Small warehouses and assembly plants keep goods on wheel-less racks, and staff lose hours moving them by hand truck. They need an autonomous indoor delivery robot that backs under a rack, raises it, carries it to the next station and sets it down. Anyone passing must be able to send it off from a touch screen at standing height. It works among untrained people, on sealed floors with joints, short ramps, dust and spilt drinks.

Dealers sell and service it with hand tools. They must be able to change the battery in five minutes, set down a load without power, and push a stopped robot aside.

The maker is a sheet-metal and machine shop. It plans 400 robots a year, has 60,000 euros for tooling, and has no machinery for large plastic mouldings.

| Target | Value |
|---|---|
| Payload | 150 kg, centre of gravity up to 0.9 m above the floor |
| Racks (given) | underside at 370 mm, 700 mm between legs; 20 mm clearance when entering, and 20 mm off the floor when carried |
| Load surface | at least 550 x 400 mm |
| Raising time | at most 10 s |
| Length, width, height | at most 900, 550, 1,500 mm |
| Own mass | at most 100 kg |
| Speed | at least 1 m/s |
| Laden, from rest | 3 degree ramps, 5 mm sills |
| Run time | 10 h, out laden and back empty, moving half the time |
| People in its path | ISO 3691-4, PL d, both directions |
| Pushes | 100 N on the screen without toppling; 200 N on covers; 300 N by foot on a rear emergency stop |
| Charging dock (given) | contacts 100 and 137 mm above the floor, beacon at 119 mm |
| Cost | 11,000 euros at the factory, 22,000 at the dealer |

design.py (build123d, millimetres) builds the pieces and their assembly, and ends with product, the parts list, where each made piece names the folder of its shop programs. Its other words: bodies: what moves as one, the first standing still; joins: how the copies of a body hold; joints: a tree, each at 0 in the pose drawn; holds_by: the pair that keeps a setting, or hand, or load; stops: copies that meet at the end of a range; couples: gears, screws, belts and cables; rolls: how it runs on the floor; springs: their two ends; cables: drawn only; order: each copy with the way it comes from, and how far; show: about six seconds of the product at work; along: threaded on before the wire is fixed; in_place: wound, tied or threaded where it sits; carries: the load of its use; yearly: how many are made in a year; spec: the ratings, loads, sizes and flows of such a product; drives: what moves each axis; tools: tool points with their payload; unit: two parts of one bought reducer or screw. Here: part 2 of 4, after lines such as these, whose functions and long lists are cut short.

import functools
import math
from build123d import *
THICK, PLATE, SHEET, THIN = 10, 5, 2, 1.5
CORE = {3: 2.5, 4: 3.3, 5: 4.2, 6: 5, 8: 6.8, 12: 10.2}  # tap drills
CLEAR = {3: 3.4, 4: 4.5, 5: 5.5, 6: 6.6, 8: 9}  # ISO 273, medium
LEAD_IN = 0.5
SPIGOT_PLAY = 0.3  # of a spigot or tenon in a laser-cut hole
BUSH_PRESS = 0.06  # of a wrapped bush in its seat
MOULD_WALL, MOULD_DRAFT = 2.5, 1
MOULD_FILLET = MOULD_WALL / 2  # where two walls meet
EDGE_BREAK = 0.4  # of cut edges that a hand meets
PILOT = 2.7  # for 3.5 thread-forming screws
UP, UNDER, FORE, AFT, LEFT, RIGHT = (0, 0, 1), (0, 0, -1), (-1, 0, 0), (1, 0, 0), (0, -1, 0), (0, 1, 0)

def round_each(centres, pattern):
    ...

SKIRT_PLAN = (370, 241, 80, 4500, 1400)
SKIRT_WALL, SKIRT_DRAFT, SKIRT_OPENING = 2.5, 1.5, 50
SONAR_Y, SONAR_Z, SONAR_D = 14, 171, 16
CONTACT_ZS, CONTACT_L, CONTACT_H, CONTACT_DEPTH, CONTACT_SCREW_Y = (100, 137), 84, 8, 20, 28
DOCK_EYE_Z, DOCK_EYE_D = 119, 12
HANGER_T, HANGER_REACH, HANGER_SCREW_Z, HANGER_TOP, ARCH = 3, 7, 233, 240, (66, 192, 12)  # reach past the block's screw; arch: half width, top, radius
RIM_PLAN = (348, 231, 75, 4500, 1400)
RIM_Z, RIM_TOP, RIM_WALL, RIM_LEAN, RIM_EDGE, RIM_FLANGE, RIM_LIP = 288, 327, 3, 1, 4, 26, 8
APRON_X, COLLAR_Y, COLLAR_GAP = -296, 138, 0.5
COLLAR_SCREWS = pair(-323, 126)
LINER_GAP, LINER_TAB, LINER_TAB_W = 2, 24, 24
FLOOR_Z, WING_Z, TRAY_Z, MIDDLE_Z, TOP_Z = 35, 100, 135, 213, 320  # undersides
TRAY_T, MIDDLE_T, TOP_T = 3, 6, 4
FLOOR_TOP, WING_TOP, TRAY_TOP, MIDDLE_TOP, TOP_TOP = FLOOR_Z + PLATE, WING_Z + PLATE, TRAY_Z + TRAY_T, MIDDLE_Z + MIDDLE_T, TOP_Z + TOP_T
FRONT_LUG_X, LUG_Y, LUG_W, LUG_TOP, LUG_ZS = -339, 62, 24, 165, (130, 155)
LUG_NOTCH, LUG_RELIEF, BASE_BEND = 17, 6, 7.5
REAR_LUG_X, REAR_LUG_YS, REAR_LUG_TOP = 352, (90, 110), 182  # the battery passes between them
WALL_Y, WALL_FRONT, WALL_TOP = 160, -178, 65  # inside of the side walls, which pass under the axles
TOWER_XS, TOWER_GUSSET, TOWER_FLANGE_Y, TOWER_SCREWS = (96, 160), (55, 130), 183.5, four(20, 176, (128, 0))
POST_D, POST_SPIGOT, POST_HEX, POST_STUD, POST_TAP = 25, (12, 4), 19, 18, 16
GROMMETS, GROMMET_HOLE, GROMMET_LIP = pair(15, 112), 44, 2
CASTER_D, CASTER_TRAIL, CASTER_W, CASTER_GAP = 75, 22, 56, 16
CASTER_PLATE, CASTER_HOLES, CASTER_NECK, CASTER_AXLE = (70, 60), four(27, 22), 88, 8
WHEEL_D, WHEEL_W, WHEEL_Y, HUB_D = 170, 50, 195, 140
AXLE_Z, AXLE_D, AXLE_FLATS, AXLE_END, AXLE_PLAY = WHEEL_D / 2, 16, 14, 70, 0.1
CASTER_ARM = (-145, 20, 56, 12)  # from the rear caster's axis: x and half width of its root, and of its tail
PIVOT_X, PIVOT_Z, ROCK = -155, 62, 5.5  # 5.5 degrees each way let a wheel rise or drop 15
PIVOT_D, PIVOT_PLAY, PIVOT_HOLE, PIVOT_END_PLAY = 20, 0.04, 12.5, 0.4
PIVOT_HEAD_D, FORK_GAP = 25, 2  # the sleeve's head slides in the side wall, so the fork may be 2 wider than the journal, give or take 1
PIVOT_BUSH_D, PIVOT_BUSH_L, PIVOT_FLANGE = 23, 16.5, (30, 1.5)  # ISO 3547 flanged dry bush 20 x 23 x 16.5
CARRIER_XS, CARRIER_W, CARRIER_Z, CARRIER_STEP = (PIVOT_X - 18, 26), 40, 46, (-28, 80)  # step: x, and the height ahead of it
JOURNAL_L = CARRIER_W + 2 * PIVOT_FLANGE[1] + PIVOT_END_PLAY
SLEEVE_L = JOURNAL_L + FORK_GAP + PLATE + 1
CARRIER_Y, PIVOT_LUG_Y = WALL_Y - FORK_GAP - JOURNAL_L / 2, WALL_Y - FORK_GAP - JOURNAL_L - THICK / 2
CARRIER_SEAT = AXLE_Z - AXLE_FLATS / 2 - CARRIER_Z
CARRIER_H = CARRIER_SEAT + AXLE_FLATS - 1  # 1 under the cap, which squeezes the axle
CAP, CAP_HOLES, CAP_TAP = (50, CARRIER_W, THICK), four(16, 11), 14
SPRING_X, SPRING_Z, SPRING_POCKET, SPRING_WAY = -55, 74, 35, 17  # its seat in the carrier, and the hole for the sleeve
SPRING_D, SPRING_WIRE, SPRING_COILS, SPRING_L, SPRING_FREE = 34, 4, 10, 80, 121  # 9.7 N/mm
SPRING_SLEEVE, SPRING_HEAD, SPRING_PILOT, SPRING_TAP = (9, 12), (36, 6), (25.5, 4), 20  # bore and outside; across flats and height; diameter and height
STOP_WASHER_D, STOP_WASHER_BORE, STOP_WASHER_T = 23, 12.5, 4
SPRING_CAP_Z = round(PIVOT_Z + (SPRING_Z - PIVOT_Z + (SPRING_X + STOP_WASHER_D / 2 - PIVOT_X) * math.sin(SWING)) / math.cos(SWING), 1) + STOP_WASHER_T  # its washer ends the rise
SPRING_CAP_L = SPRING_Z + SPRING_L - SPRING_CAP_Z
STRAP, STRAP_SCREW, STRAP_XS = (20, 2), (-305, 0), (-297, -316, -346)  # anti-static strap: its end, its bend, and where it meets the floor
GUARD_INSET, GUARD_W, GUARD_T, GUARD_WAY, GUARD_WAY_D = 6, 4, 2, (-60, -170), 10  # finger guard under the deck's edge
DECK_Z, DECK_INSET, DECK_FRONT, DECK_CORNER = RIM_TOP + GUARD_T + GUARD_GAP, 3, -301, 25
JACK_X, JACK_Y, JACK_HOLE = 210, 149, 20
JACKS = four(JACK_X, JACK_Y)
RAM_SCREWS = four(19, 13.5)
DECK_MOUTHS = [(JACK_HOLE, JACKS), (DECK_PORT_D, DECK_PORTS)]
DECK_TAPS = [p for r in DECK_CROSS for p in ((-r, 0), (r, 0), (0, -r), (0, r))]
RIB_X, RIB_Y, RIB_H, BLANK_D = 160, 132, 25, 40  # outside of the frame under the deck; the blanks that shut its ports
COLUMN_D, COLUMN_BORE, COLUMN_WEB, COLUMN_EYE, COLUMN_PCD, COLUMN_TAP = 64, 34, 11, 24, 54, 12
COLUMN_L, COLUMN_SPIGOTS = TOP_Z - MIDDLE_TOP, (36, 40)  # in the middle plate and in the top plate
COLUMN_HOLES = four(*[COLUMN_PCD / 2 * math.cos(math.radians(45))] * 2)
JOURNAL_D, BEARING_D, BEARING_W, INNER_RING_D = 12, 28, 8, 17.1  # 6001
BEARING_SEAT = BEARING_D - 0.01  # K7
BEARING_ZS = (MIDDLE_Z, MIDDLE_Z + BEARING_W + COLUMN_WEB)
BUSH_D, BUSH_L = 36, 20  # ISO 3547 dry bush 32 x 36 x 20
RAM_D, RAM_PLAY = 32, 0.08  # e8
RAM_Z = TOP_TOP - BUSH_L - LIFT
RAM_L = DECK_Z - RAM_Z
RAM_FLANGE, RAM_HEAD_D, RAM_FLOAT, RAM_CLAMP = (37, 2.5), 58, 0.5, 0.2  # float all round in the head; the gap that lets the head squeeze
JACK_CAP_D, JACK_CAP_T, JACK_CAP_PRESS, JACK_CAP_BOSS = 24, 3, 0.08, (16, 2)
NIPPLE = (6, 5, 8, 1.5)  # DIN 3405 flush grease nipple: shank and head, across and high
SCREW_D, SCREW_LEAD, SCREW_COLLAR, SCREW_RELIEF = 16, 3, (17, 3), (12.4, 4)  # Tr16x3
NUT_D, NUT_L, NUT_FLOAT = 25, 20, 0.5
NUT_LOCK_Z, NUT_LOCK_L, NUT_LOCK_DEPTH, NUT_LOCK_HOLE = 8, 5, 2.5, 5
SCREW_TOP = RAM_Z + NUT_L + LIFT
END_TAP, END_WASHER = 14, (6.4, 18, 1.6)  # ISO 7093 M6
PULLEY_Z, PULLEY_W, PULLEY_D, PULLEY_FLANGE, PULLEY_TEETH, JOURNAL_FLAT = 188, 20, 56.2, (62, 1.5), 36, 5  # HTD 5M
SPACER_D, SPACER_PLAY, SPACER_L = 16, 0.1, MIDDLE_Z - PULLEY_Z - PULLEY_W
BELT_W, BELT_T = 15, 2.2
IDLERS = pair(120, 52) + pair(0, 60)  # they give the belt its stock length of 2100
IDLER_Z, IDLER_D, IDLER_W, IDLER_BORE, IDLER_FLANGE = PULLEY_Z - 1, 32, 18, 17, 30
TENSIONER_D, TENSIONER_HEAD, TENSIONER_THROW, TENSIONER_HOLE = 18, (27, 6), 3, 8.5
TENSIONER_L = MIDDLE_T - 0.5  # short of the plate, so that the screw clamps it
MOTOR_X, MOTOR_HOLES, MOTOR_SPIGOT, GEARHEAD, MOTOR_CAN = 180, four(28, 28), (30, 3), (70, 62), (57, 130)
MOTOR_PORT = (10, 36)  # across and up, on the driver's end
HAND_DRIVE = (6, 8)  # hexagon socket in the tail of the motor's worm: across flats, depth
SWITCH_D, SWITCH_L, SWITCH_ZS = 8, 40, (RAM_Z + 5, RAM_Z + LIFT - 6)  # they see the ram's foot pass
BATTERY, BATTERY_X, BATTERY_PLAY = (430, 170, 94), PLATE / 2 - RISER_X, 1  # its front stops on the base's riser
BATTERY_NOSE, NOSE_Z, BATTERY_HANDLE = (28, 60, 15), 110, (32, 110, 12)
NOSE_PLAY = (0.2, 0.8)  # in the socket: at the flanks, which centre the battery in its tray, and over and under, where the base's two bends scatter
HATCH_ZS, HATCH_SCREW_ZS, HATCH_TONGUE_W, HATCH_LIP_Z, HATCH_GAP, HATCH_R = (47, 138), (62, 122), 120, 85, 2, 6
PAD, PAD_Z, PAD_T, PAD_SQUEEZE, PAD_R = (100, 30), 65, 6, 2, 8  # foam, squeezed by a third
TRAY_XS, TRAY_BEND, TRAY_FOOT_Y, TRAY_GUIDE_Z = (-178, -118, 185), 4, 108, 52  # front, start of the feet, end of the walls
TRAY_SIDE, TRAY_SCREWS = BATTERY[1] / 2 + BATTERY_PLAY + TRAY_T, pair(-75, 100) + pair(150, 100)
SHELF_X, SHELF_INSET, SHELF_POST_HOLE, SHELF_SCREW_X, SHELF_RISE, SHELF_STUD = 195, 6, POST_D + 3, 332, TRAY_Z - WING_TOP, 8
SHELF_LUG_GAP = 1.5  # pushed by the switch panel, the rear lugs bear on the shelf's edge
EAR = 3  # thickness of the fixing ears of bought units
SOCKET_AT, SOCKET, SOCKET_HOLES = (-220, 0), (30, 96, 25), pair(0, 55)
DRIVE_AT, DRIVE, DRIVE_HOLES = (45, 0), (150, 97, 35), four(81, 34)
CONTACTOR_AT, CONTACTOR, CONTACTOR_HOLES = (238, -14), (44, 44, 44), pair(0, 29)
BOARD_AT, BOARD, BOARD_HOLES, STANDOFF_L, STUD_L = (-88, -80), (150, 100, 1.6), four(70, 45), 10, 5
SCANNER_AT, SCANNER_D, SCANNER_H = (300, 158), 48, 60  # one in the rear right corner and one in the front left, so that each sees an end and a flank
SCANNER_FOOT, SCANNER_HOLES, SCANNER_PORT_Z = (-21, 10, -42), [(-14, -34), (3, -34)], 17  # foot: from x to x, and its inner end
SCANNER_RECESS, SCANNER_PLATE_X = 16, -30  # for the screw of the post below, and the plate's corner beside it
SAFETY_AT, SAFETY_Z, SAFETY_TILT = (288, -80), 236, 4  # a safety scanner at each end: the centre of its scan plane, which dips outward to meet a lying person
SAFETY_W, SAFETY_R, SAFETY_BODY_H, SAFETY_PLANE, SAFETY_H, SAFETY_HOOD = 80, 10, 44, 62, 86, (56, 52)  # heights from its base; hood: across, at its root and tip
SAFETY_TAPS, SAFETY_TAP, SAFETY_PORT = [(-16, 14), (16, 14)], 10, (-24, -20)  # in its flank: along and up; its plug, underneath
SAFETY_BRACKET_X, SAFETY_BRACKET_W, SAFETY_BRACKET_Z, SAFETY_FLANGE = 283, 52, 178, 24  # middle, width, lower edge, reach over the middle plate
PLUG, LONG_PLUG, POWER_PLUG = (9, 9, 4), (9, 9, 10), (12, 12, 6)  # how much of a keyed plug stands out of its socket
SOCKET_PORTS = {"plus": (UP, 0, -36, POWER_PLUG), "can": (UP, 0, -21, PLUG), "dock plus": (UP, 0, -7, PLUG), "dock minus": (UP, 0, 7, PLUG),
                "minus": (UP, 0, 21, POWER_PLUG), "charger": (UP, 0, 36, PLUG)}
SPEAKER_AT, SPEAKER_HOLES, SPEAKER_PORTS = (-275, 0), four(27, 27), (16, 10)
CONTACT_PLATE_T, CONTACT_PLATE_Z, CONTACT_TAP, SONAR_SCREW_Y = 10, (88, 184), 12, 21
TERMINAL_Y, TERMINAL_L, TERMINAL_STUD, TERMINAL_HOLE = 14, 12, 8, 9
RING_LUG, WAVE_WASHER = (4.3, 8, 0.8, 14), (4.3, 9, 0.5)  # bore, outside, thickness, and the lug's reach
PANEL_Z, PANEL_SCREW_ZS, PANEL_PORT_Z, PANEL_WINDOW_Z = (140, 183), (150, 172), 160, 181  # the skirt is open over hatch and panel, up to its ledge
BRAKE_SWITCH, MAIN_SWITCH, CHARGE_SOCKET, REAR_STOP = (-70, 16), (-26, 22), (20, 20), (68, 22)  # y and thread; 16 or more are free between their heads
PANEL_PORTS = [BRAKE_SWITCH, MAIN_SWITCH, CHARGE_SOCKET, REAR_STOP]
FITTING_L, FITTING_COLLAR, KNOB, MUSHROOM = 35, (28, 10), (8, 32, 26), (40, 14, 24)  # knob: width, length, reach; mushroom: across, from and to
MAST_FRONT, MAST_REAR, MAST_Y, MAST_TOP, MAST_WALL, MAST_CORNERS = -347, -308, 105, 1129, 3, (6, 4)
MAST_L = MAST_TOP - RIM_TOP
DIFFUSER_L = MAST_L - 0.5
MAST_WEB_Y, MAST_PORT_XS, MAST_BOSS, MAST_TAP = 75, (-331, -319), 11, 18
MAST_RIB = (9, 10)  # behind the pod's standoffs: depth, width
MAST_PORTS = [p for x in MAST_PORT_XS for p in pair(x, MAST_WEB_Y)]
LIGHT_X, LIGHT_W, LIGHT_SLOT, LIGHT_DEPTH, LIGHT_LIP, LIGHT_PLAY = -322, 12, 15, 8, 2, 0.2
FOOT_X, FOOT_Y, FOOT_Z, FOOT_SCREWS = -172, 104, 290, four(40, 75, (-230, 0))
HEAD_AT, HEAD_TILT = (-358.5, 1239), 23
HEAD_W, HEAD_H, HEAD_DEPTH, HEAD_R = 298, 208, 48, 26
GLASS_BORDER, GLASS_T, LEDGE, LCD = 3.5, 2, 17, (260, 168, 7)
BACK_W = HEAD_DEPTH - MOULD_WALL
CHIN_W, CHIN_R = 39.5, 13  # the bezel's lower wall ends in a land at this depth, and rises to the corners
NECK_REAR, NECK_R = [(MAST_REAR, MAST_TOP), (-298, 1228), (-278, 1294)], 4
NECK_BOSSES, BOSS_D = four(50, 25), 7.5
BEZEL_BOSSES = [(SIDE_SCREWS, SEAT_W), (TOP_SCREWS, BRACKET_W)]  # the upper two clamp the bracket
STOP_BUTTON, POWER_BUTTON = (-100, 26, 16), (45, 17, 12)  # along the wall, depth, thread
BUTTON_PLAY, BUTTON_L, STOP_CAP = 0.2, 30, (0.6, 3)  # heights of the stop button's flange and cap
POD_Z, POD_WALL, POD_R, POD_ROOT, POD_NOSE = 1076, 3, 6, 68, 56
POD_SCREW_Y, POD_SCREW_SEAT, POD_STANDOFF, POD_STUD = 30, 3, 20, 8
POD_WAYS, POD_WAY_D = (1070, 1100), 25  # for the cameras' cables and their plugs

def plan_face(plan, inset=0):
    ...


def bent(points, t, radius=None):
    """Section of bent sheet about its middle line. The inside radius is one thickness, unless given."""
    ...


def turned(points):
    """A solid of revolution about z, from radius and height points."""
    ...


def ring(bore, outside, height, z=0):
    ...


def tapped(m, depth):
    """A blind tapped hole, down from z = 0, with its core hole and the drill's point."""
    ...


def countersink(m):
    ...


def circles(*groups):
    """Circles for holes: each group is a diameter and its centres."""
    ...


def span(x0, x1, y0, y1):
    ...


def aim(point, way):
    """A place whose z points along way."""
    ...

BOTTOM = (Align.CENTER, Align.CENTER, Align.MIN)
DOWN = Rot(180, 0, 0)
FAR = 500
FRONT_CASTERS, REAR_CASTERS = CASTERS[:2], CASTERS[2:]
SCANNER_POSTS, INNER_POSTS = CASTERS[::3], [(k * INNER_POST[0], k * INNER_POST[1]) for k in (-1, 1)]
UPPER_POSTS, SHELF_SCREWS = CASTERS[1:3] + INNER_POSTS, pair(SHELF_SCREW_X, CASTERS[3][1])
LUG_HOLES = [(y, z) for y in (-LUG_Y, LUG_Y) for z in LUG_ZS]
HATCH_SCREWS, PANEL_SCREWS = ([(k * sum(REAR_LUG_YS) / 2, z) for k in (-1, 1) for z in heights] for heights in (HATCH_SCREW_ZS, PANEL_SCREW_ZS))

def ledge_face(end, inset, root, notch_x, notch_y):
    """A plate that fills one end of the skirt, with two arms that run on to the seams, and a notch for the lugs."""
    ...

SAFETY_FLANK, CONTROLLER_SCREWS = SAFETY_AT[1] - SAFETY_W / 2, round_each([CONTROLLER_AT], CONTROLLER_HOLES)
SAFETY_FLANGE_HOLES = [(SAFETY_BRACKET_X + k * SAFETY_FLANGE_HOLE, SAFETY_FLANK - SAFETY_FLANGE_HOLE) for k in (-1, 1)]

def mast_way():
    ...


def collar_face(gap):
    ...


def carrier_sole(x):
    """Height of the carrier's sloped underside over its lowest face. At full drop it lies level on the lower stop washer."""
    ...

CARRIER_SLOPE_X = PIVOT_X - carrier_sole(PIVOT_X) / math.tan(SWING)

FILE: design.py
def make_carrier():
    """A trailing arm: the spring stands in its pocket, and the flats of the hub motor's axle lie in its notch."""
    (x0, x1), step_x, step, r, c, w = CARRIER_XS, CARRIER_STEP[0], CARRIER_STEP[1] - CARRIER_Z, PIVOT_BUSH_D / 2, LEAD_IN, CARRIER_W / 2
    with BuildPart() as carrier:
        with BuildSketch(Plane.XZ):
            Polygon((x0, 0), (CARRIER_SLOPE_X, 0), (x1, carrier_sole(x1)), (x1, CARRIER_H), (step_x, CARRIER_H), (step_x, step), (x0, step), align=None)
            add(span(-AXLE_D / 2 - AXLE_PLAY, AXLE_D / 2 + AXLE_PLAY, CARRIER_SEAT, CARRIER_H), mode=Mode.SUBTRACT)
        extrude(amount=w, both=True)
        with Locations(aim((PIVOT_X, 0, PIVOT_Z - CARRIER_Z), RIGHT)):
            add(turned([(0, -w), (r + c, -w), (r, c - w), (r, w - c), (r + c, w), (0, w)]), mode=Mode.SUBTRACT)
        with Locations(*[(x, y, CARRIER_H) for x, y in CAP_HOLES]):
            add(tapped(6, CAP_TAP), mode=Mode.SUBTRACT)
        extrude(Pos(0, 0, SPRING_Z - CARRIER_Z) * circles((SPRING_POCKET, [(SPRING_X, 0)])), CARRIER_H, mode=Mode.SUBTRACT)
        extrude(circles((SPRING_WAY, [(SPRING_X, 0)])), CARRIER_H, mode=Mode.SUBTRACT)
    return carrier.part


def make_suspension_spring():
    return ring(SPRING_D - 2 * SPRING_WIRE, SPRING_D, SPRING_L)


def make_spring_sleeve():
    """Stands on the floor and passes through the carrier; its length sets the spring's preload."""
    return ring(*SPRING_SLEEVE, SPRING_CAP_Z - FLOOR_TOP)


def make_spring_cap():
    """The spring's upper seat and guide. It catches the bolt's thread while the spring is still free, and is screwed down on the sleeve."""
    (across, high), (pilot, deep), r, c, top = SPRING_HEAD, SPRING_PILOT, STOP_WASHER_D / 2, LEAD_IN, SPRING_CAP_L
    with BuildPart() as cap:
        with BuildSketch(Plane.XY.offset(top)):
            RegularPolygon(across / 2, 6, major_radius=False)
        extrude(amount=high)
        add(turned([(0, 0), (r - c, 0), (r, c), (r, top - 2 * deep), (pilot / 2, top - deep), (pilot / 2, top), (0, top)]))
        extrude(circles((8, [(0, 0)])), SPRING_TAP, mode=Mode.SUBTRACT)
        extrude(Pos(0, 0, SPRING_TAP) * circles((CLEAR[8], [(0, 0)])), top, mode=Mode.SUBTRACT)
    return cap.part


ARM_STANDOFF = (SHELF_SCREW_X - REAR_CASTERS[1][0], 0)


def make_caster_arm():
    """Welded under a side wall's web, with its fork on the tower; it is turned over for the left side. Its origin is on the rear caster's axis."""
    (root, root_w, tail, tail_w), (u, v), (x, y) = CASTER_ARM, (size / 2 for size in CASTER_PLATE), REAR_CASTERS[1]
    half = [(root, root_w), (-u, v), (u, v), (tail, tail_w)]
    with BuildPart() as arm:
        with BuildSketch() as outline:
            Polygon(*[(a, -b) for a, b in half], *reversed(half), align=None)
            fillet(outline.vertices(), PLATE)
            add(span(root, TOWER_XS[1] - x, WALL_Y - y - SPIGOT_PLAY, WALL_Y + PLATE - y + SPIGOT_PLAY), mode=Mode.SUBTRACT)
            add(circles((CLEAR[6], CASTER_HOLES), (POST_SPIGOT[0] + SPIGOT_PLAY, [(0, 0)]), (5, [ARM_STANDOFF])), mode=Mode.SUBTRACT)
        extrude(amount=PLATE / 2, both=True)
    return arm.part


def make_axle_cap():
    with BuildPart() as cap:
        with BuildSketch():
            RectangleRounded(*CAP[:2], 3)
            add(circles((CLEAR[6], CAP_HOLES)), mode=Mode.SUBTRACT)
        extrude(amount=CAP[2])
    return cap.part

def make_pivot_sleeve():
    """The carrier's journal. It is pushed in through the side wall and clamped on the lug; its own shoulder sets the end play."""
    r, head, bore, c = (PIVOT_D - PIVOT_PLAY) / 2, PIVOT_HEAD_D / 2 - PIVOT_PLAY, PIVOT_HOLE / 2, LEAD_IN
    return turned([(bore, 0), (r - c, 0), (r, c), (r, JOURNAL_L), (head - c, JOURNAL_L), (head, JOURNAL_L + c), (head, SLEEVE_L - c), (head - c, SLEEVE_L), (bore, SLEEVE_L)])


def make_pivot_bush():
    """z = 0 is the back of its flange."""
    bore, r, (d, t) = PIVOT_D / 2, (PIVOT_BUSH_D + BUSH_PRESS) / 2, PIVOT_FLANGE
    return turned([(bore, t - PIVOT_BUSH_L), (r, t - PIVOT_BUSH_L), (r, 0), (d / 2, 0), (d / 2, t), (bore, t)])


def make_stop_washer():
    """A buffer round the spring's sleeve, at each end of the carrier's swing."""
    return ring(STOP_WASHER_BORE, STOP_WASHER_D, STOP_WASHER_T)


def make_motor_stator():
    """Axle, wound core and the magnet of the spring-applied brake. z runs outward along the axle from the wheel's middle."""
    shoulder = CARRIER_Y + CARRIER_W / 2 - WHEEL_Y
    with BuildPart() as stator:
        add(turned([(0, -AXLE_END), (AXLE_D / 2 - 1, -AXLE_END), (AXLE_D / 2, 1 - AXLE_END), (AXLE_D / 2, shoulder), (10, shoulder), (10, -3), (24, -3), (24, -17), (42, -17), (42, -14), (61, -14),
                    (61, 14), (42, 14), (42, 3), (10, 3), (10, 20), (0, 20)]))
        with Locations(*[(0, k * (AXLE_FLATS + 4) / 2, -AXLE_END) for k in (-1, 1)]):
            Box(AXLE_D, 4, AXLE_END + shoulder, align=BOTTOM, mode=Mode.SUBTRACT)
    return stator.part


def make_motor_rotor():
    """The hub shell with its magnet ring, and a bearing housing in each side cover."""
    r, w = HUB_D / 2, WHEEL_W / 2
    with BuildPart() as rotor:
        add(turned([(10.05, -w), (24, -w), (28, 3 - w), (r, 3 - w), (r, w - 3), (28, w - 3), (24, w), (0, w), (0, 20.1), (10.05, 20.1), (10.05, 9), (22, 9), (22, 18), (62, 18),
                    (62, -18), (22, -18), (22, -9), (10.05, -9)]))
        with Locations((0, 0, w - 3)), PolarLocations(r - 5, 8):
            Cylinder(3, 2, align=BOTTOM)
    return rotor.part


def make_tyre():
    r, w = WHEEL_D / 2, WHEEL_W / 2
    with BuildPart() as tyre:
        with BuildSketch(Plane.XZ) as section:
            add(span(HUB_D / 2, r, -w, w))
            fillet(section.vertices().group_by(Axis.X)[-1], 7)
            with Locations((r, -7), (r, 7)):
                Rectangle(4, 3, mode=Mode.SUBTRACT)
        revolve(axis=Axis.Z)
    return tyre.part


def make_caster_plate():
    with BuildPart() as plate:
        with BuildSketch(Plane.XY.offset(WING_Z)):
            RectangleRounded(*CASTER_PLATE, 6)
            add(circles((CLEAR[6], CASTER_HOLES)), mode=Mode.SUBTRACT)
        extrude(amount=-PLATE)
        add(turned([(0, WING_Z - PLATE), (23, WING_Z - PLATE), (23, CASTER_NECK), (8, CASTER_NECK), (8, 84), (12, 84), (12, 81), (0, 81)]))
    return plate.part


def make_caster_fork():
    """The swivel ring, and a hood that runs down between the twin wheels."""
    r = CASTER_D / 2
    with BuildPart() as fork:
        with BuildSketch(Plane.XZ):
            with Locations((-CASTER_TRAIL, r)):
                Circle(r - 4)
            Polygon((-CASTER_TRAIL, r - 20), (20, r + 10), (20, 78), (-20, 78), (-CASTER_TRAIL - 20, r + 20), align=None)
            add(circles((CASTER_AXLE + 0.1, [(-CASTER_TRAIL, r)])), mode=Mode.SUBTRACT)
        extrude(amount=CASTER_GAP / 2 - 0.2, both=True)
        add(turned([(0, 77), (21, 77), (23, 79), (23, CASTER_NECK), (8.05, CASTER_NECK), (8.05, 84.05), (12.05, 84.05), (12.05, 80.95), (0, 80.95)]))
    return fork.part


def make_caster_wheel():
    r, inner, outer = CASTER_D / 2, CASTER_GAP / 2, CASTER_W / 2
    half = [(CASTER_AXLE / 2, inner), (r, inner), (r, outer), (r - 9, outer), (r - 11, outer - 2), (11, outer - 2), (9, outer), (0, outer)]
    with BuildPart() as wheel:
        add(turned([*[(x, -z) for x, z in reversed(half)], *half]))
        fillet([e for e in wheel.edges().filter_by(GeomType.CIRCLE) if e.radius > r - 1], 4)
    return wheel.part


def make_strap():
    """Hangs under the nose, and leads static charge to the floor."""
    (wide, t), (end, bend, foot) = STRAP, STRAP_XS
    with BuildPart() as strap:
        extrude(Plane.XZ * bent([(end, WING_Z - t / 2), (bend, WING_Z - t / 2), (foot, -t)], t), wide / 2, both=True)
        split(bisect_by=Plane.XY)
        extrude(circles((CLEAR[4], [STRAP_SCREW])), WING_Z, mode=Mode.SUBTRACT)
    return strap.part


# ---------------------------------------------------------------- deck and lift
def deck_outline():
    with BuildSketch() as outline:
        add(plan_face(RIM_PLAN, DECK_INSET))
        add(span(DECK_FRONT, FAR, -FAR, FAR), mode=Mode.INTERSECT)
        fillet(outline.vertices().group_by(Axis.X)[0], DECK_CORNER)
    return outline.sketch


def deck_blank():
    with BuildPart() as blank:
        with BuildSketch():
            add(deck_outline())
            add(circles(*DECK_MOUTHS, (CLEAR[5], round_each(JACKS, RAM_SCREWS)), (4, DECK_TAPS)), mode=Mode.SUBTRACT)
        extrude(amount=PLATE)
    return blank.part


def make_deck():
    with BuildPart() as deck:
        add(deck_blank())
        under, top = (deck.faces().sort_by(Axis.Z)[k] for k in (0, -1))
        mouths = top.edges().filter_by(lambda e: e.is_closed and not math.isclose(2 * e.radius, CLEAR[5]))
        chamfer(top.outer_wire().edges() + under.outer_wire().edges() + mouths, EDGE_BREAK)
        with Locations(*[(x, y, PLATE) for x, y in round_each(JACKS, RAM_SCREWS)]):
            add(countersink(5), mode=Mode.SUBTRACT)
    return deck.part


def rib(length):
    """Flat bar, welded on edge under the deck.."""
    with BuildPart() as bar:
        Box(length, PLATE, RIB_H, align=BOTTOM)
    return bar.part


def make_long_rib():
    return rib(2 * RIB_X)


def make_cross_rib():
    return rib(2 * (RIB_Y - PLATE))


def make_port_blank():
    """Welded under a port of the deck, so that no finger passes."""
    with BuildPart() as blank:
        Cylinder(BLANK_D / 2, SHEET, align=BOTTOM)
    return blank.part


def make_finger_guard():
    """A contact strip on the rim, under the deck's whole edge."""
    with BuildPart() as strip:
        for inset, mode in ((0, Mode.ADD), (GUARD_W, Mode.SUBTRACT)):
            with BuildSketch() as outline:
                add(plan_face(RIM_PLAN, GUARD_INSET + inset))
                add(span(APRON_X - GUARD_W + inset, FAR, -FAR, FAR), mode=Mode.INTERSECT)
                fillet(outline.vertices().group_by(Axis.X)[0], DECK_CORNER - 2 - inset)
            extrude(amount=GUARD_T, mode=mode)
    return strip.part


def make_column():
    """Holds the lead screw's bearings on both sides of a web, and the ram's bush at its head. The two cross holes take the lift switches, or vent it.."""
    r, seat, eye, bore, bush, c = COLUMN_D / 2, BEARING_SEAT / 2, COLUMN_EYE / 2, COLUMN_BORE / 2, BUSH_D / 2, LEAD_IN
    (low, high), foot, head = (d / 2 for d in COLUMN_SPIGOTS), -MIDDLE_T, COLUMN_L + TOP_T
    web, stop = foot + BEARING_W, RAM_Z - MIDDLE_TOP
    with BuildPart() as column:
        add(turned([(seat + c, foot), (low - c, foot), (low, foot + c), (low, 0), (r - c, 0), (r, c), (r, COLUMN_L - c), (r - c, COLUMN_L), (high, COLUMN_L), (high, head - c), (high - c, head),
                    (bush + c, head), (bush, head - c), (bush, head - BUSH_L), (bore, head - BUSH_L), (bore, stop), (seat + c, stop), (seat, stop - c), (seat, web + COLUMN_WEB),
                    (eye, web + COLUMN_WEB), (eye, web), (seat, web), (seat, foot + c)]))
        with Locations(Pos(0, 0, COLUMN_L), DOWN), Locations(*COLUMN_HOLES):
            add(tapped(4, COLUMN_TAP), mode=Mode.SUBTRACT)
        extrude(Plane.YZ * circles((SWITCH_D, [(0, z - MIDDLE_TOP) for z in SWITCH_ZS])), r, mode=Mode.SUBTRACT)
    return column.part


def make_ram():
    """The nut floats in its foot, under the shoulder that takes the load, so the bush alone guides it. Two set screws keep the nut from turning.."""
    r, seat, bore, (d, t), c = (RAM_D - RAM_PLAY) / 2, NUT_D / 2 + NUT_FLOAT, JACK_HOLE / 2, RAM_FLANGE, LEAD_IN
    cap, ledge = JACK_CAP_D / 2, RAM_L - JACK_CAP_T
    with BuildPart() as ram:
        add(turned([(seat + c, 0), (r - c, 0), (r, c), (r, RAM_L - t), (d / 2, RAM_L - t), (d / 2, RAM_L), (cap + c, RAM_L), (cap, RAM_L - c), (cap, ledge), (bore, ledge),
                    (bore, NUT_L), (seat, NUT_L), (seat, c)]))
        extrude(Plane.YZ * circles((4, [(0, NUT_LOCK_Z)])), RAM_D, both=True, mode=Mode.SUBTRACT)
    return ram.part


def make_jack_cap():
    """Shuts the ram's bore under the deck's hole."""
    r, bore, boss, top, c = (JACK_CAP_D + JACK_CAP_PRESS) / 2, NIPPLE[0] / 2, JACK_CAP_BOSS[0] / 2, JACK_CAP_T + JACK_CAP_BOSS[1], LEAD_IN
    return turned([(bore, 0), (r - c, 0), (r, c), (r, JACK_CAP_T), (boss, JACK_CAP_T), (boss, top), (bore, top)])


def make_grease_nipple():
    """z = 0 is the underside of its head, whose funnel a ball shuts.."""
    r, deep, head, high, c = (NIPPLE[0] + BUSH_PRESS) / 2, NIPPLE[1], NIPPLE[2] / 2, NIPPLE[3], LEAD_IN
    return turned([(0, -deep), (r - c, -deep), (r, c - deep), (r, 0), (head, 0), (head, high), (r, high), (1, 0), (0, 0)])


def make_lead_nut():
    with BuildPart() as nut:
        add(ring(SCREW_D + 0.1, NUT_D, NUT_L))
        for k in (-1, 1):
            extrude(Plane.YZ.offset(k * NUT_D / 2) * circles((NUT_LOCK_HOLE, [(0, NUT_LOCK_Z)])), -k * NUT_LOCK_DEPTH, mode=Mode.SUBTRACT)
    return nut.part


def make_ram_head():
    """A loose ring that clamps the ram's flange to the deck, wherever and at whatever angle the ram stands.."""
    r, bore, recess, floor = RAM_HEAD_D / 2, RAM_D / 2 + RAM_FLOAT, RAM_FLANGE[0] / 2 + RAM_FLOAT, PLATE + RAM_CLAMP - RAM_FLANGE[1]
    with BuildPart() as head:
        add(turned([(bore, 0), (r, 0), (r, PLATE), (recess, PLATE), (recess, floor), (bore, floor)]))
        extrude(circles((5, RAM_SCREWS)), PLATE, mode=Mode.SUBTRACT)
    return head.part


def make_spacer():
    """Between a pulley and the inner ring above it.."""
    return ring(JOURNAL_D + SPACER_PLAY, SPACER_D, SPACER_L)


def make_bearing_spacer():
    """Between the two inner rings of a jack.."""
    return ring(JOURNAL_D + SPACER_PLAY, SPACER_D, COLUMN_WEB)


def shaft(profile):
    """A shaft whose lower end is tapped, and has the flat that drives a pulley."""
    r = JOURNAL_D / 2
    with BuildPart() as part:
        add(turned([(0, PULLEY_Z + END_TAP), (3, PULLEY_Z + END_TAP), (3, PULLEY_Z + LEAD_IN), (r, PULLEY_Z + LEAD_IN), *profile]))
        extrude(span(JOURNAL_FLAT, r, -r, r), PULLEY_Z + PULLEY_W, mode=Mode.SUBTRACT)
    return part.part


def make_lead_screw():
    """Its collar stands on the upper bearing's inner ring."""
    r, shoulder, (collar, high), (relief, wide) = SCREW_D / 2, BEARING_ZS[1] + BEARING_W, SCREW_COLLAR, SCREW_RELIEF
    neck = shoulder + high
    return shaft([(JOURNAL_D / 2, shoulder), (collar / 2, shoulder), (collar / 2, neck), (relief / 2, neck), (relief / 2, neck + wide), (r, neck + wide), (r, SCREW_TOP),
                  (3, SCREW_TOP), (3, SCREW_TOP - END_TAP), (0, SCREW_TOP - END_TAP)])


def make_lift_shaft():
    return shaft([(JOURNAL_D / 2, MIDDLE_Z), (SPACER_D / 2, MIDDLE_Z), (SPACER_D / 2, MIDDLE_TOP + 10), (12, MIDDLE_TOP + 10), (12, MIDDLE_TOP + 30), (0, MIDDLE_TOP + 30)])


def make_lift_motor():
    (side, high), (d, length) = GEARHEAD, MOTOR_CAN
    with BuildPart() as motor:
        with BuildSketch():
            RectangleRounded(side, side, 6)
        extrude(amount=high)
        with Locations(aim((-side / 2, 0, high / 2), (-1, 0, 0))):
            Cylinder(d / 2, length, align=BOTTOM)
        extrude(circles((MOTOR_SPIGOT[0], [(0, 0)])), -MOTOR_SPIGOT[1])
        add(turned([(0, -MIDDLE_T), (8.05, -MIDDLE_T), (8.05, 9.95), (12.05, 9.95), (12.05, 30.05), (0, 30.05)]), mode=Mode.SUBTRACT)
        extrude(circles((5, MOTOR_HOLES)), 12, mode=Mode.SUBTRACT)
        with BuildSketch(Plane.YZ.offset(side / 2)), Locations((0, high / 2)):
            RegularPolygon(HAND_DRIVE[0] / 2, 6, major_radius=False)
        extrude(amount=-HAND_DRIVE[1], mode=Mode.SUBTRACT)
        with Locations(*[aim((-side / 2 - length, y, MOTOR_PORT[1]), FORE) for y in (-MOTOR_PORT[0], MOTOR_PORT[0])]):
            add(plug())
    return motor.part


def make_pulley():
    d, t = PULLEY_FLANGE
    with BuildPart() as pulley:
        with BuildSketch():
            Circle(PULLEY_D / 2)
            with PolarLocations(PULLEY_D / 2 - 0.6, PULLEY_TEETH):
                Circle(1.6, mode=Mode.SUBTRACT)
        extrude(amount=PULLEY_W)
        with Locations((0, 0, 0), (0, 0, PULLEY_W - t)):
            Cylinder(d / 2, t, align=BOTTOM)
        with BuildSketch():
            Circle(JOURNAL_D / 2)
            add(span(JOURNAL_FLAT, FAR, -FAR, FAR), mode=Mode.SUBTRACT)
        extrude(amount=PULLEY_W, mode=Mode.SUBTRACT)
    return pulley.part


def make_idler_sleeve():
    """The idler's axle, tapped M8."""
    bore, waist, collar, flange, high = 4, IDLER_BORE / 2 - 0.05, IDLER_BORE / 2 + 2, IDLER_FLANGE / 2, MIDDLE_Z - IDLER_Z
    return turned([(bore, 0), (collar, 0), (collar, 1.8), (waist, 1.8), (waist, IDLER_W + 2.2), (collar, IDLER_W + 2.2), (collar, high - 3), (flange, high - 3), (flange, high), (bore, high)])


def make_tensioner():
    """An eccentric in the middle plate: a spanner turns it from above, and the idler's screw clamps it. z = 0 is the underside of its head.."""
    (across, high), r, c = TENSIONER_HEAD, TENSIONER_D / 2, LEAD_IN
    with BuildPart() as tensioner:
        with BuildSketch():
            RegularPolygon(across / 2, 6, major_radius=False)
        extrude(amount=high)
        add(turned([(0, -TENSIONER_L), (r - c, -TENSIONER_L), (r, c - TENSIONER_L), (r, 0), (0, 0)]))
        extrude(circles((TENSIONER_HOLE, [(0, -TENSIONER_THROW)])), high, both=True, mode=Mode.SUBTRACT)
    return tensioner.part


def make_idler():
    return ring(IDLER_BORE, IDLER_D, IDLER_W, 2)


def belt_loop(out):
    """The belt's run, out from its toothed side. It is waisted, so that the towers and cables stand outside it, and it comes off downward."""
    pulley, idler = PULLEY_D / 2 + out, -(IDLER_D / 2 + BELT_T - out)
    wheels = [(Vector(c), r) for c, r in ((JACKS[0], pulley), (IDLERS[2], idler), (JACKS[2], pulley), (IDLERS[0], idler), ((MOTOR_X, 0), pulley),
                                          (IDLERS[1], idler), (JACKS[3], pulley), (IDLERS[3], idler), (JACKS[1], pulley))]
    runs = []
    for (a, ra), (b, rb) in zip(wheels, wheels[1:] + wheels[:1]):
        way = (b - a).normalized().rotate(Axis.Z, math.degrees(math.asin((ra - rb) / (b - a).length)))
        right = Vector(way.Y, -way.X)
        runs.append((a + right * ra, b + right * rb, way))
    edges = []
    for (start, end, way), (following, _, _) in zip(runs, runs[1:] + runs[:1]):
        edges += [Edge.make_line(start, end), Edge.make_tangent_arc(end, way, following)]
    return Wire(edges)


def make_belt():
    with BuildPart() as belt:
        extrude(Face(belt_loop(BELT_T), [belt_loop(0)]), BELT_W, dir=(0, 0, 1))
    return belt.part


TRAY_STUDS = round_each([DRIVE_AT], DRIVE_HOLES) + round_each([CONTACTOR_AT], CONTACTOR_HOLES)
PAD_X = BATTERY_X + BATTERY[0] - PAD_SQUEEZE


def make_tray():
    """A tunnel that guides the battery, with drive and contactor on clinch studs, and a shelf over the rear casters that backs the rear skirt and the switch panel's lugs."""
    side, top, foot, (x0, x1, x2) = TRAY_SIDE - TRAY_T / 2, TRAY_Z + TRAY_T / 2, FLOOR_TOP + TRAY_T / 2, TRAY_XS
    neck = TRAY_SIDE - TRAY_BEND - 2 * TRAY_T
    with BuildPart() as tray:
        extrude(Plane.YZ.offset(x0) * bent([(-side, TRAY_GUIDE_Z), (-side, top), (side, top), (side, TRAY_GUIDE_Z)], TRAY_T, TRAY_BEND), x1 - x0, dir=AFT)
        extrude(Plane.YZ.offset(x1) * bent([(-TRAY_FOOT_Y, foot), (-side, foot), (-side, top), (side, top), (side, foot), (TRAY_FOOT_Y, foot)], TRAY_T, TRAY_BEND), x2 - x1, dir=AFT)
        with BuildSketch(Plane.XY.offset(TRAY_Z)):
            add(ledge_face(1, SHELF_INSET, SHELF_X, REAR_LUG_X - PLATE - SHELF_LUG_GAP, REAR_LUG_YS[1] + LUG_RELIEF))
            add(span(x2, SHELF_X, -neck, neck))
        extrude(amount=TRAY_T)
        extrude(circles((CLEAR[5], TRAY_SCREWS), (CLEAR[6], SHELF_SCREWS), (SHELF_POST_HOLE, REAR_CASTERS), (4, TRAY_STUDS)), TRAY_TOP, mode=Mode.SUBTRACT)
    return tray.part


def make_hatch():
    """The battery's door in the rear skirt. Its tongue reaches in over the floor, and holds the battery in its socket."""
    door, sole, lip = REAR_LUG_X + SHEET / 2, FLOOR_TOP + BATTERY_PLAY + SHEET / 2, PAD_X + PAD_T + SHEET / 2
    with BuildPart() as hatch:
        add(Plane.YZ.offset(REAR_LUG_X) * panel(2 * REAR_LUG_YS[1], HATCH_ZS, SHEET, (CLEAR[5], HATCH_SCREWS)))
        extrude(Plane.XZ * bent([(door, HATCH_ZS[0]), (door, sole), (lip, sole), (lip, HATCH_LIP_Z)], SHEET), HATCH_TONGUE_W / 2, both=True)
    return hatch.part


def make_pad():
    with BuildPart() as pad:
        with BuildSketch():
            RectangleRounded(*PAD, PAD_R)
        extrude(amount=PAD_T)
    return pad.part


def nose_face(side_play=0, top_play=0):
    """The section of the battery's plug, with the corner cut that keys it; its x is the robot's y, and its y the height."""
    _, width, high = BATTERY_NOSE
    with BuildSketch() as nose:
        with Locations((0, NOSE_Z + high / 2)):
            Rectangle(width + 2 * side_play, high + 2 * top_play)
        chamfer(nose.vertices().group_by(Axis.Y)[-1].sort_by(Axis.X)[0], high / 3)
    return nose.sketch


def make_battery():
    """Slides in from the rear by its handle, and plugs itself in. x = 0 is its front."""
    (length, width, high), (reach, grip, bar) = BATTERY, BATTERY_HANDLE
    with BuildPart() as battery:
        with Locations((length / 2, 0, FLOOR_TOP)):
            Box(*BATTERY, align=BOTTOM)
        fillet(battery.edges().filter_by(Axis.X).group_by(Axis.Z)[-1], TRAY_BEND)
        chamfer(battery.edges().filter_by(Axis.Y).group_by(Axis.Z)[0].sort_by(Axis.X)[0], BASE_BEND)
        extrude(Plane.YZ * nose_face(), -BATTERY_NOSE[0])
        chamfer(battery.edges().group_by(Axis.X)[0], 2)
        with BuildSketch(Plane.XY.offset(NOSE_Z)), Locations((length, 0)):
            RectangleRounded(2 * (reach + bar), grip + 2 * bar, 2 * bar)
            RectangleRounded(2 * reach, grip, bar, mode=Mode.SUBTRACT)
        extrude(amount=bar)
    return battery.part


def make_battery_socket():
    mouth = SOCKET[0] / 2
    with BuildPart() as box:
        add(unit(SOCKET, SOCKET_HOLES, SOCKET_PORTS.values()))
        extrude(Pos(0, 0, -WING_TOP) * (Plane.YZ.offset(mouth) * nose_face(*NOSE_PLAY)), BATTERY_X - BATTERY_NOSE[0] - SOCKET_AT[0] - mouth - 1, mode=Mode.SUBTRACT)
    return box.part


def socket(size, port):
    """Where a port lies on a box that stands on z = 0; z points out of it."""
    way, u, v, _ = port
    at = (u, v, size[2] * (way == UP)) if way[2] else (way[0] * size[0] / 2, u, v) if way[0] else (u, way[1] * size[1] / 2, v)
    return Plane(origin=at, x_dir=(0, 1, 0) if way[0] else (1, 0, 0), z_dir=way).location


def plug(size=PLUG):
    """With the rib that keys it, unless its own shape does."""
    with BuildPart() as body:
        Box(*size, align=BOTTOM)
        chamfer(body.edges().group_by(Axis.Z)[-1], LEAD_IN)
        if size[0] == size[1]:
            with Locations((0, size[1] / 2)):
                Box(3, 2, size[2] - 1, align=BOTTOM)
    return body.part


def unit(size, holes, ports=(), fins=0):
    """A bought box on a foot with fixing holes."""
    with BuildPart() as box:
        with BuildSketch():
            RectangleRounded(*[max(size[k], 2 * max(p[k] for p in holes) + 12) for k in (0, 1)], 3)
            add(circles((CLEAR[4], holes)), mode=Mode.SUBTRACT)
        extrude(amount=EAR)
        with BuildSketch():
            RectangleRounded(*size[:2], 3)
        extrude(amount=size[2])
        if fins:
            with Locations((0, 0, size[2])), GridLocations(0, size[1] / (fins + 2), 1, fins):
                Box(size[0], 4, 10, mode=Mode.SUBTRACT)
        for port in ports:
            add(socket(size, port) * plug(port[3]))
    return box.part


def scanner_foot():
    with BuildSketch() as foot:
        add(span(*SCANNER_FOOT, 0))
        fillet(foot.vertices().group_by(Axis.Y)[0], 3)
        Circle(SCANNER_D / 2)
        add(circles((CLEAR[4], SCANNER_HOLES)), mode=Mode.SUBTRACT)
    return foot.sketch


def make_scanner_plate():
    """Raises a scanner over the screw of the post below it, and over the skirt's edge.."""
    (x, _, y), r = SCANNER_FOOT, SCANNER_D / 2
    with BuildPart() as plate:
        with BuildSketch() as outline:
            Polygon((x, y), (r, y), (r, r), (SCANNER_PLATE_X, r), align=None)
            add(Pos(-SCANNER_AT[0], -SCANNER_AT[1]) * plan_face(SKIRT_PLAN, SKIRT_OPENING + LINER_GAP), mode=Mode.INTERSECT)
            fillet([v for v in outline.vertices() if v.X < x + 1 or v.Y < y + 1], 3)
            add(circles((SCANNER_RECESS, [tuple(p - q for p, q in zip(SCANNER_POSTS[1], SCANNER_AT))]), (CLEAR[4], SCANNER_HOLES)), mode=Mode.SUBTRACT)
        extrude(amount=MIDDLE_T)
    return plate.part


def make_scanner():
    r = SCANNER_D / 2
    with BuildPart() as scanner:
        extrude(scanner_foot(), EAR)
        add(turned([(0, 0), (r, 0), (r, SCANNER_H / 2), (r - 3, SCANNER_H - 2), (r - 5, SCANNER_H), (0, SCANNER_H)]))
        add(aim((0, 1 - r, SCANNER_PORT_Z), LEFT) * plug())
    return scanner.part


SAFETY_PLACE = Pos(*SAFETY_AT, SAFETY_Z) * Rot(0, SAFETY_TILT, 0) * Pos(0, 0, -SAFETY_PLANE)  # the rear one
SAFETY_SCREWS = [SAFETY_PLACE * aim((x, -SAFETY_W / 2 - HANGER_T, z), LEFT) for x, z in SAFETY_TAPS]


def make_safety_scanner():
    """It looks along x. Its body hangs in the middle plate's notch, and only its hood stands in the slot.."""
    root, tip = (d / 2 for d in SAFETY_HOOD)
    with BuildPart() as scanner:
        with BuildSketch():
            RectangleRounded(SAFETY_W, SAFETY_W, SAFETY_R)
        extrude(amount=SAFETY_BODY_H)
        add(turned([(0, SAFETY_BODY_H), (root, SAFETY_BODY_H), (tip, SAFETY_H), (0, SAFETY_H)]))
        with Locations(*[aim((x, -SAFETY_W / 2, z), LEFT) for x, z in SAFETY_TAPS]):
            add(tapped(5, SAFETY_TAP), mode=Mode.SUBTRACT)
        add(Pos(*SAFETY_PORT) * DOWN * plug(POWER_PLUG))
    return scanner.part


def make_scanner_bracket():
    """An angle on the middle plate that holds a safety scanner by its flank."""
    y, flange = SAFETY_FLANK - HANGER_T / 2, MIDDLE_TOP + HANGER_T / 2
    with BuildPart() as angle:
        extrude(Plane.YZ.offset(SAFETY_BRACKET_X) * bent([(y, SAFETY_BRACKET_Z), (y, flange), (SAFETY_FLANK - SAFETY_FLANGE, flange)], HANGER_T), SAFETY_BRACKET_W / 2, both=True)
        extrude(Pos(0, 0, MIDDLE_TOP) * circles((CLEAR[4], SAFETY_FLANGE_HOLES)), HANGER_T, mode=Mode.SUBTRACT)
        extrude(Plane.XZ * circles((CLEAR[5], [(place.position.X, place.position.Z) for place in SAFETY_SCREWS])), FAR, mode=Mode.SUBTRACT)
    return angle.part

def make_speaker():
    with BuildPart() as speaker:
        with BuildSketch():
            RectangleRounded(66, 66, 6)
            add(circles((CLEAR[4], SPEAKER_HOLES)), mode=Mode.SUBTRACT)
        extrude(amount=EAR)
        add(turned([(0, EAR), (30, EAR), (20, 14), (20, 26), (0, 26)]))
        add(turned([(0, 0), (26, 0), (8, 9), (0, 9)]), mode=Mode.SUBTRACT)
    return speaker.part


def make_control_board():
    with BuildPart() as board:
        with BuildSketch():
            Rectangle(*BOARD[:2])
            add(circles((3.2, BOARD_HOLES)), mode=Mode.SUBTRACT)
        extrude(amount=BOARD[2])
    return board.part


CONTACT_SCREWS = [(y, z) for z in CONTACT_ZS for y in (-CONTACT_SCREW_Y, CONTACT_SCREW_Y)]
SONAR_SCREWS = [(-SONAR_SCREW_Y, SONAR_Z), (SONAR_SCREW_Y, SONAR_Z)]
CONTACT_TAPS = [(-CONTACT_SCREW_Y, 0), (TERMINAL_Y, 0), (CONTACT_SCREW_Y, 0)]
TERMINALS = [(TERMINAL_Y, CONTACT_ZS[0]), (-TERMINAL_Y, CONTACT_ZS[1])]


def panel(width, heights, t, *holes):
    """A plate across two lugs of the base; its x is the robot's y, and its y the height."""
    with BuildPart() as plate:
        with BuildSketch():
            with Locations((0, sum(heights) / 2)):
                RectangleRounded(width, heights[1] - heights[0], HATCH_R)
            add(circles(*holes), mode=Mode.SUBTRACT)
        extrude(amount=t)
    return plate.part


def make_contact_plate():
    return panel(2 * LUG_Y + LUG_W, CONTACT_PLATE_Z, CONTACT_PLATE_T, (CLEAR[5], LUG_HOLES), (CLEAR[4], CONTACT_SCREWS), (TERMINAL_HOLE, TERMINALS), (CLEAR[3], SONAR_SCREWS),
                 (10, [(0, SONAR_Z)]), (DOCK_EYE_D, [(0, DOCK_EYE_Z)]))


def make_switch_panel():
    return panel(2 * REAR_LUG_YS[1], PANEL_Z, SHEET, (CLEAR[5], PANEL_SCREWS), *[(d + SPIGOT_PLAY, [(y, PANEL_PORT_Z)]) for y, d in PANEL_PORTS])


def make_contact():
    """A charging strip; z = 0 is its back. Its lead has a brass terminal of its own, so that no plastic lies in the clamp."""
    with BuildPart() as contact:
        with BuildSketch():
            SlotOverall(CONTACT_L, CONTACT_H)
        extrude(amount=-CONTACT_DEPTH)
        with Locations(*CONTACT_TAPS):
            add(tapped(4, CONTACT_TAP), mode=Mode.SUBTRACT)
    return contact.part


def make_ring_lug():
    """Its barrel points along y."""
    bore, outside, t, reach = RING_LUG
    with BuildPart() as lug:
        with BuildSketch():
            Circle(outside / 2)
            add(span(-2, 2, 0, reach))
            Circle(bore / 2, mode=Mode.SUBTRACT)
        extrude(amount=t)
        with Locations(aim((0, reach / 2, 2.5), RIGHT)):
            Cylinder(2.4, reach / 2, align=BOTTOM)
    return lug.part


def make_sonar():
    with BuildPart() as sonar:
        with BuildSketch():
            RectangleRounded(52, 22, 3)
        extrude(amount=-9)
        extrude(circles((SONAR_D, [(-SONAR_Y, 0), (SONAR_Y, 0)])), -17.5)
        extrude(circles((3, [(y, 0) for y, _ in SONAR_SCREWS])), -7, mode=Mode.SUBTRACT)
    return sonar.part


def button_body(d, length, proud=2):
    """A round panel fitting: flat head above z = 0, threaded barrel below."""
    return turned([(0, -length), (d / 2, -length), (d / 2, 0), (d / 2 + 1.5, 0), (d / 2 + 1.5, proud - 1), (d / 2 + 0.5, proud), (d / 2 - 1, proud), (d / 2 - 1, proud - 0.5), (0, proud - 0.5)])


def collared(d, head):
    """A fitting of the switch panel: threaded barrel below z = 0, and a collar above it that carries head."""
    across, high = FITTING_COLLAR
    return turned([(0, -FITTING_L), (d / 2, -FITTING_L), (d / 2, 0), (across / 2, 0), (across / 2, high), *head])


def make_main_switch():
    """Its wing stands out beyond the skirt."""
    wide, long, reach = KNOB
    with BuildPart() as switch:
        add(collared(MAIN_SWITCH[1], [(0, FITTING_COLLAR[1])]))
        with BuildSketch(Plane.XY.offset(FITTING_COLLAR[1])):
            SlotOverall(long, wide)
        extrude(amount=reach - FITTING_COLLAR[1])
        fillet(switch.edges().group_by(Axis.Z)[-1], 2)
    return switch.part


def make_rear_stop():
    """A mushroom for palm or foot, at the end that leads under a rack."""
    (d, low, high), stem = MUSHROOM, REAR_STOP[1] / 2
    return collared(REAR_STOP[1], [(stem, FITTING_COLLAR[1]), (stem, low), (d / 2, low), (d / 2, high - 6), (d / 2 - 3, high - 3), (d / 4, high - 0.7), (0, high)])


def make_stop_button():
    """Its cap stands proud of its flange by more than its travel, so a flat hand works it."""
    r, (flange, cap) = STOP_BUTTON[2] / 2, STOP_CAP
    return turned([(0, -BUTTON_L), (r, -BUTTON_L), (r, 0), (r + 1.5, 0), (r + 1.5, flange), (r + 0.5, flange), (r + 0.5, cap - 1), (r - 2, cap), (0, cap)])


def make_grommet(hole, t):
    r, lip = hole / 2, min(GROMMET_LIP, hole / 10)
    bore = r - lip
    return turned([(bore, -lip), (r + lip, -lip), (r + lip, 0), (r, 0), (r, t), (r + lip, t), (r + lip, t + lip), (bore, t + lip)])


# ---------------------------------------------------------------- mast
def mast_front(y):
    return MAST_FRONT + RIM_PLAN[4] - math.sqrt(RIM_PLAN[4] ** 2 - y * y)


def mast_outline(inset=0):
    y = MAST_Y - inset
    with BuildSketch() as outline:
        with Locations((MAST_FRONT + RIM_PLAN[4], 0)):
            Circle(RIM_PLAN[4] - inset)
        add(span(-FAR, MAST_REAR - inset, -y, y), mode=Mode.INTERSECT)
        fillet([v for v in outline.vertices() if v.X < LIGHT_X], MAST_CORNERS[0] - inset)
        fillet([v for v in outline.vertices() if v.X > LIGHT_X], MAST_CORNERS[1] - inset)
    return outline.sketch


def mast_section():
    """Three chambers, two webs with two screw ports each, two ribs for the pod's threads, and a T-groove for a light in each edge."""
    floor = MAST_Y - LIGHT_DEPTH
    with BuildSketch() as chambers:
        add(mast_outline(MAST_WALL))
        for k in (-1, 1):
            with Locations((LIGHT_X, k * MAST_WEB_Y)):
                Rectangle(FAR, MAST_WALL, mode=Mode.SUBTRACT)
            with Locations((MAST_REAR, k * MAST_Y)):
                Rectangle(2 * (MAST_REAR - LIGHT_X + LIGHT_SLOT / 2 + MAST_WALL), 2 * (LIGHT_DEPTH + MAST_WALL), mode=Mode.SUBTRACT)
            add(span(MAST_PORT_XS[1], MAST_REAR, k * MAST_WEB_Y - MAST_BOSS / 2, k * MAST_WEB_Y + MAST_BOSS / 2), mode=Mode.SUBTRACT)
            with Locations((MAST_FRONT, k * POD_SCREW_Y)):
                RectangleRounded(2 * MAST_RIB[0], MAST_RIB[1], 1, mode=Mode.SUBTRACT)
        add(circles((MAST_BOSS, MAST_PORTS)), mode=Mode.SUBTRACT)
    with BuildSketch() as section:
        add(mast_outline())
        add(chambers.sketch, mode=Mode.SUBTRACT)
        add(circles((CORE[6], MAST_PORTS)), mode=Mode.SUBTRACT)
        for k in (-1, 1):
            with Locations((LIGHT_X, k * MAST_Y)):
                Rectangle(LIGHT_W, 2 * LIGHT_DEPTH, mode=Mode.SUBTRACT)
            with Locations((LIGHT_X, k * (floor + MAST_Y - LIGHT_LIP) / 2)):
                Rectangle(LIGHT_SLOT, LIGHT_DEPTH - LIGHT_LIP, mode=Mode.SUBTRACT)
    return section.sketch


def make_mast():
    with BuildPart() as mast:
        extrude(mast_section(), MAST_L)
        for z in (0, MAST_L - MAST_TAP):
            extrude(Pos(0, 0, z) * circles((6, MAST_PORTS)), MAST_TAP, mode=Mode.SUBTRACT)
        holes = circles((4, [(y, POD_Z - RIM_TOP) for y in (-POD_SCREW_Y, POD_SCREW_Y)]), (POD_WAY_D, [(0, z - RIM_TOP) for z in POD_WAYS]))
        extrude(Plane.YZ.offset(LIGHT_X) * holes, -FAR, mode=Mode.SUBTRACT)
        bow = RIM_PLAN[4]
        with Locations(Pos(MAST_FRONT + bow, 0, 0) * DOWN, Pos(MAST_FRONT + bow, 0, MAST_L)):  # chamfers the front edge at both ends, which rim and neck leave open
            add(turned([(bow - EDGE_BREAK - 1, 1), (bow + 1, 1), (bow + 1, -EDGE_BREAK - 1)]), mode=Mode.SUBTRACT)
    return mast.part


def diffuser_outline():
    face, foot, step, top, t = LIGHT_W / 2 - LIGHT_PLAY, LIGHT_SLOT / 2 - LIGHT_PLAY, LIGHT_DEPTH - LIGHT_LIP - LIGHT_PLAY, LIGHT_DEPTH, 1.3
    half = [(face - t, top - t), (face - t, step - t), (foot - t, step - t), (foot - t, 0), (foot, 0), (foot, step), (face, step), (face, top)]
    return [*half, *[(-x, y) for x, y in reversed(half)]]


def make_diffuser():
    with BuildPart() as diffuser:
        with BuildSketch():
            Polygon(*diffuser_outline(), align=None)
        extrude(amount=DIFFUSER_L)
    return diffuser.part


def make_light_strip():
    with BuildPart() as strip:
        extrude(span(-4, 4, 0, 2), MAST_L - 10)
    return strip.part


def make_collar():
    """Flush in the rim, under the mast."""
    with BuildPart() as collar:
        with BuildSketch():
            add(collar_face(COLLAR_GAP))
            add(mast_way(), mode=Mode.SUBTRACT)
            add(circles((CLEAR[6], MAST_PORTS), (CLEAR[4], COLLAR_SCREWS)), mode=Mode.SUBTRACT)
        extrude(amount=RIM_WALL)
    return collar.part


def make_mast_foot():
    """A channel under the top plate that takes the mast's bending, and ducts its cables above the scan plane.."""
    y, web = FOOT_Y - TOP_T / 2, TOP_Z - TOP_T / 2
    with BuildPart() as foot:
        front = mast_front(FOOT_Y) + 3
        extrude(Plane.YZ.offset(front) * bent([(-y, FOOT_Z), (-y, web), (y, web), (y, FOOT_Z)], TOP_T), FOOT_X - front, dir=(1, 0, 0))
        extrude(mast_way(), TOP_Z, dir=(0, 0, 1), mode=Mode.SUBTRACT)
        extrude(circles((CLEAR[6], MAST_PORTS + FOOT_SCREWS)), TOP_Z, mode=Mode.SUBTRACT)
    return foot.part


# ---------------------------------------------------------------- head: x across, y up the screen, z from the glass into the head
TILT = math.radians(HEAD_TILT)
HEAD = Plane(origin=(HEAD_AT[0], 0, HEAD_AT[1]), x_dir=(0, 1, 0), z_dir=(math.cos(TILT), 0, -math.sin(TILT)))
LEAN = math.tan(math.radians(MOULD_DRAFT))
HEAD_FLOOR = Plane(origin=HEAD.to_local_coords(Vector(MAST_FRONT, 0, MAST_TOP)), x_dir=(1, 0, 0), z_dir=(0, math.cos(TILT), -math.sin(TILT)))  # level with the mast's top


def in_head(x, z):
    p = HEAD.to_local_coords(Vector(x, 0, z))
    return p.Y, p.Z


def head_face(inset):
    with BuildSketch() as sketch:
        RectangleRounded(HEAD_W - 2 * inset, HEAD_H - 2 * inset, HEAD_R - inset)
    return sketch.sketch


def head_slab(inset, start):
    """The head's drafted outline drawn in by inset, from depth start to the back."""
    with BuildPart() as slab:
        extrude(Pos(0, 0, HEAD_DEPTH) * head_face(inset), start - HEAD_DEPTH, taper=MOULD_DRAFT)
    return slab.part


def wall_place(button, top):
    """Where a button sits, square to the drafted top wall or right wall."""
    along, depth, _ = button
    lean = (HEAD_DEPTH - depth) * LEAN
    return aim((along, HEAD_H / 2 - lean, depth), (0, 1, -LEAN)) if top else aim((HEAD_W / 2 - lean, along, depth), (1, 0, -LEAN))


BUTTONS = [(wall_place(STOP_BUTTON, True), STOP_BUTTON[2]), (wall_place(POWER_BUTTON, False), POWER_BUTTON[2])]


@functools.cache
def bezel_moulding():
    ledge = GLASS_T + MOULD_WALL
    with BuildPart() as bezel:
        add(head_slab(0, 0))
        fillet(bezel.edges().group_by(Axis.Z)[0], 1.2)
        add(head_slab(MOULD_WALL, ledge), mode=Mode.SUBTRACT)
        fillet(bezel.edges().filter_by_position(Axis.Z, ledge - 0.1, ledge + 0.1), MOULD_FILLET)
        extrude(head_face(GLASS_BORDER), GLASS_T, mode=Mode.SUBTRACT)
        extrude(head_face(LEDGE), ledge, mode=Mode.SUBTRACT)
        for places, top in BEZEL_BOSSES:  # hollow, cored from behind the glass
            with Locations(*places):
                add(turned([(0, ledge), (4.5, ledge), (BOSS_D / 2 + 0.2, top), (0, top)]))
                add(turned([(0, GLASS_T), (2.7, GLASS_T), (2.3, top - 9), (PILOT / 2, top - 9), (PILOT / 2, top), (0, top)]), mode=Mode.SUBTRACT)
        split(bisect_by=HEAD_FLOOR)
        with BuildSketch(Plane.XZ.offset(HEAD_H / 2 - HEAD_R)), Locations((0, CHIN_W)):
            RectangleRounded(HEAD_W - 2 * HEAD_R + 2 * CHIN_R, 4 * CHIN_R, CHIN_R, align=(Align.CENTER, Align.MIN))
        extrude(amount=HEAD_R, mode=Mode.SUBTRACT)
    return bezel.part


def make_bezel():
    with BuildPart() as bezel:
        add(bezel_moulding())
        for place, d in BUTTONS:
            with Locations(place):
                Cylinder((d + BUTTON_PLAY) / 2, 4 * MOULD_WALL, mode=Mode.SUBTRACT)
    return bezel.part


def neck(inset, below=0):
    """The wedge that runs from the mast's top up into the head's back, drawn in by inset; below: how far it runs past the mast's top."""
    a, b, c = (Vector(in_head(*p)) for p in NECK_REAR)
    arc = Edge.make_three_point_arc(a, b, c)
    down = Vector(in_head(MAST_REAR, MAST_TOP - below)) - a
    floor = [Vector(in_head(x, MAST_TOP)) + down for x in (MAST_FRONT - 40, MAST_REAR + 40)]
    top = c.X - inset
    with BuildPart() as wedge:
        with BuildSketch(Plane.YZ):
            Polygon(floor[0], (top + 2, floor[0].Y), (top - 10, floor[1].Y), floor[1], align=None)
            with Locations(arc.arc_center):
                Circle(arc.radius + inset, mode=Mode.SUBTRACT)
        extrude(amount=FAR, both=True)
        with BuildSketch(Plane.XZ):
            half = MAST_Y - inset
            Polygon(*[(k * (half + (a.Y - z) * LEAN), z) for k, z in ((-1, -20), (1, -20), (1, 150), (-1, 150))], align=None)
        extrude(amount=FAR, both=True, mode=Mode.INTERSECT)
        fillet(wedge.faces().filter_by(GeomType.CYLINDER)[0].edges().sort_by(SortBy.LENGTH).filter_by(lambda e: abs(e.center().X) > half - 5), NECK_R - inset)
        split(bisect_by=Plane.XY.offset(BACK_W - bool(below)))
    return wedge.part


def neck_root(part, w):
    """The three edges along which the neck's sides and top meet the back, at depth w."""
    level = part.edges().filter_by(lambda e: abs(e.bounding_box().min.Z - w) + e.bounding_box().size.Z < 0.01)
    return level.filter_by(lambda e: abs(e.center().X) < MAST_Y + MOULD_WALL and abs(e.center().Y) < HEAD_H / 2 - HEAD_R / 2)
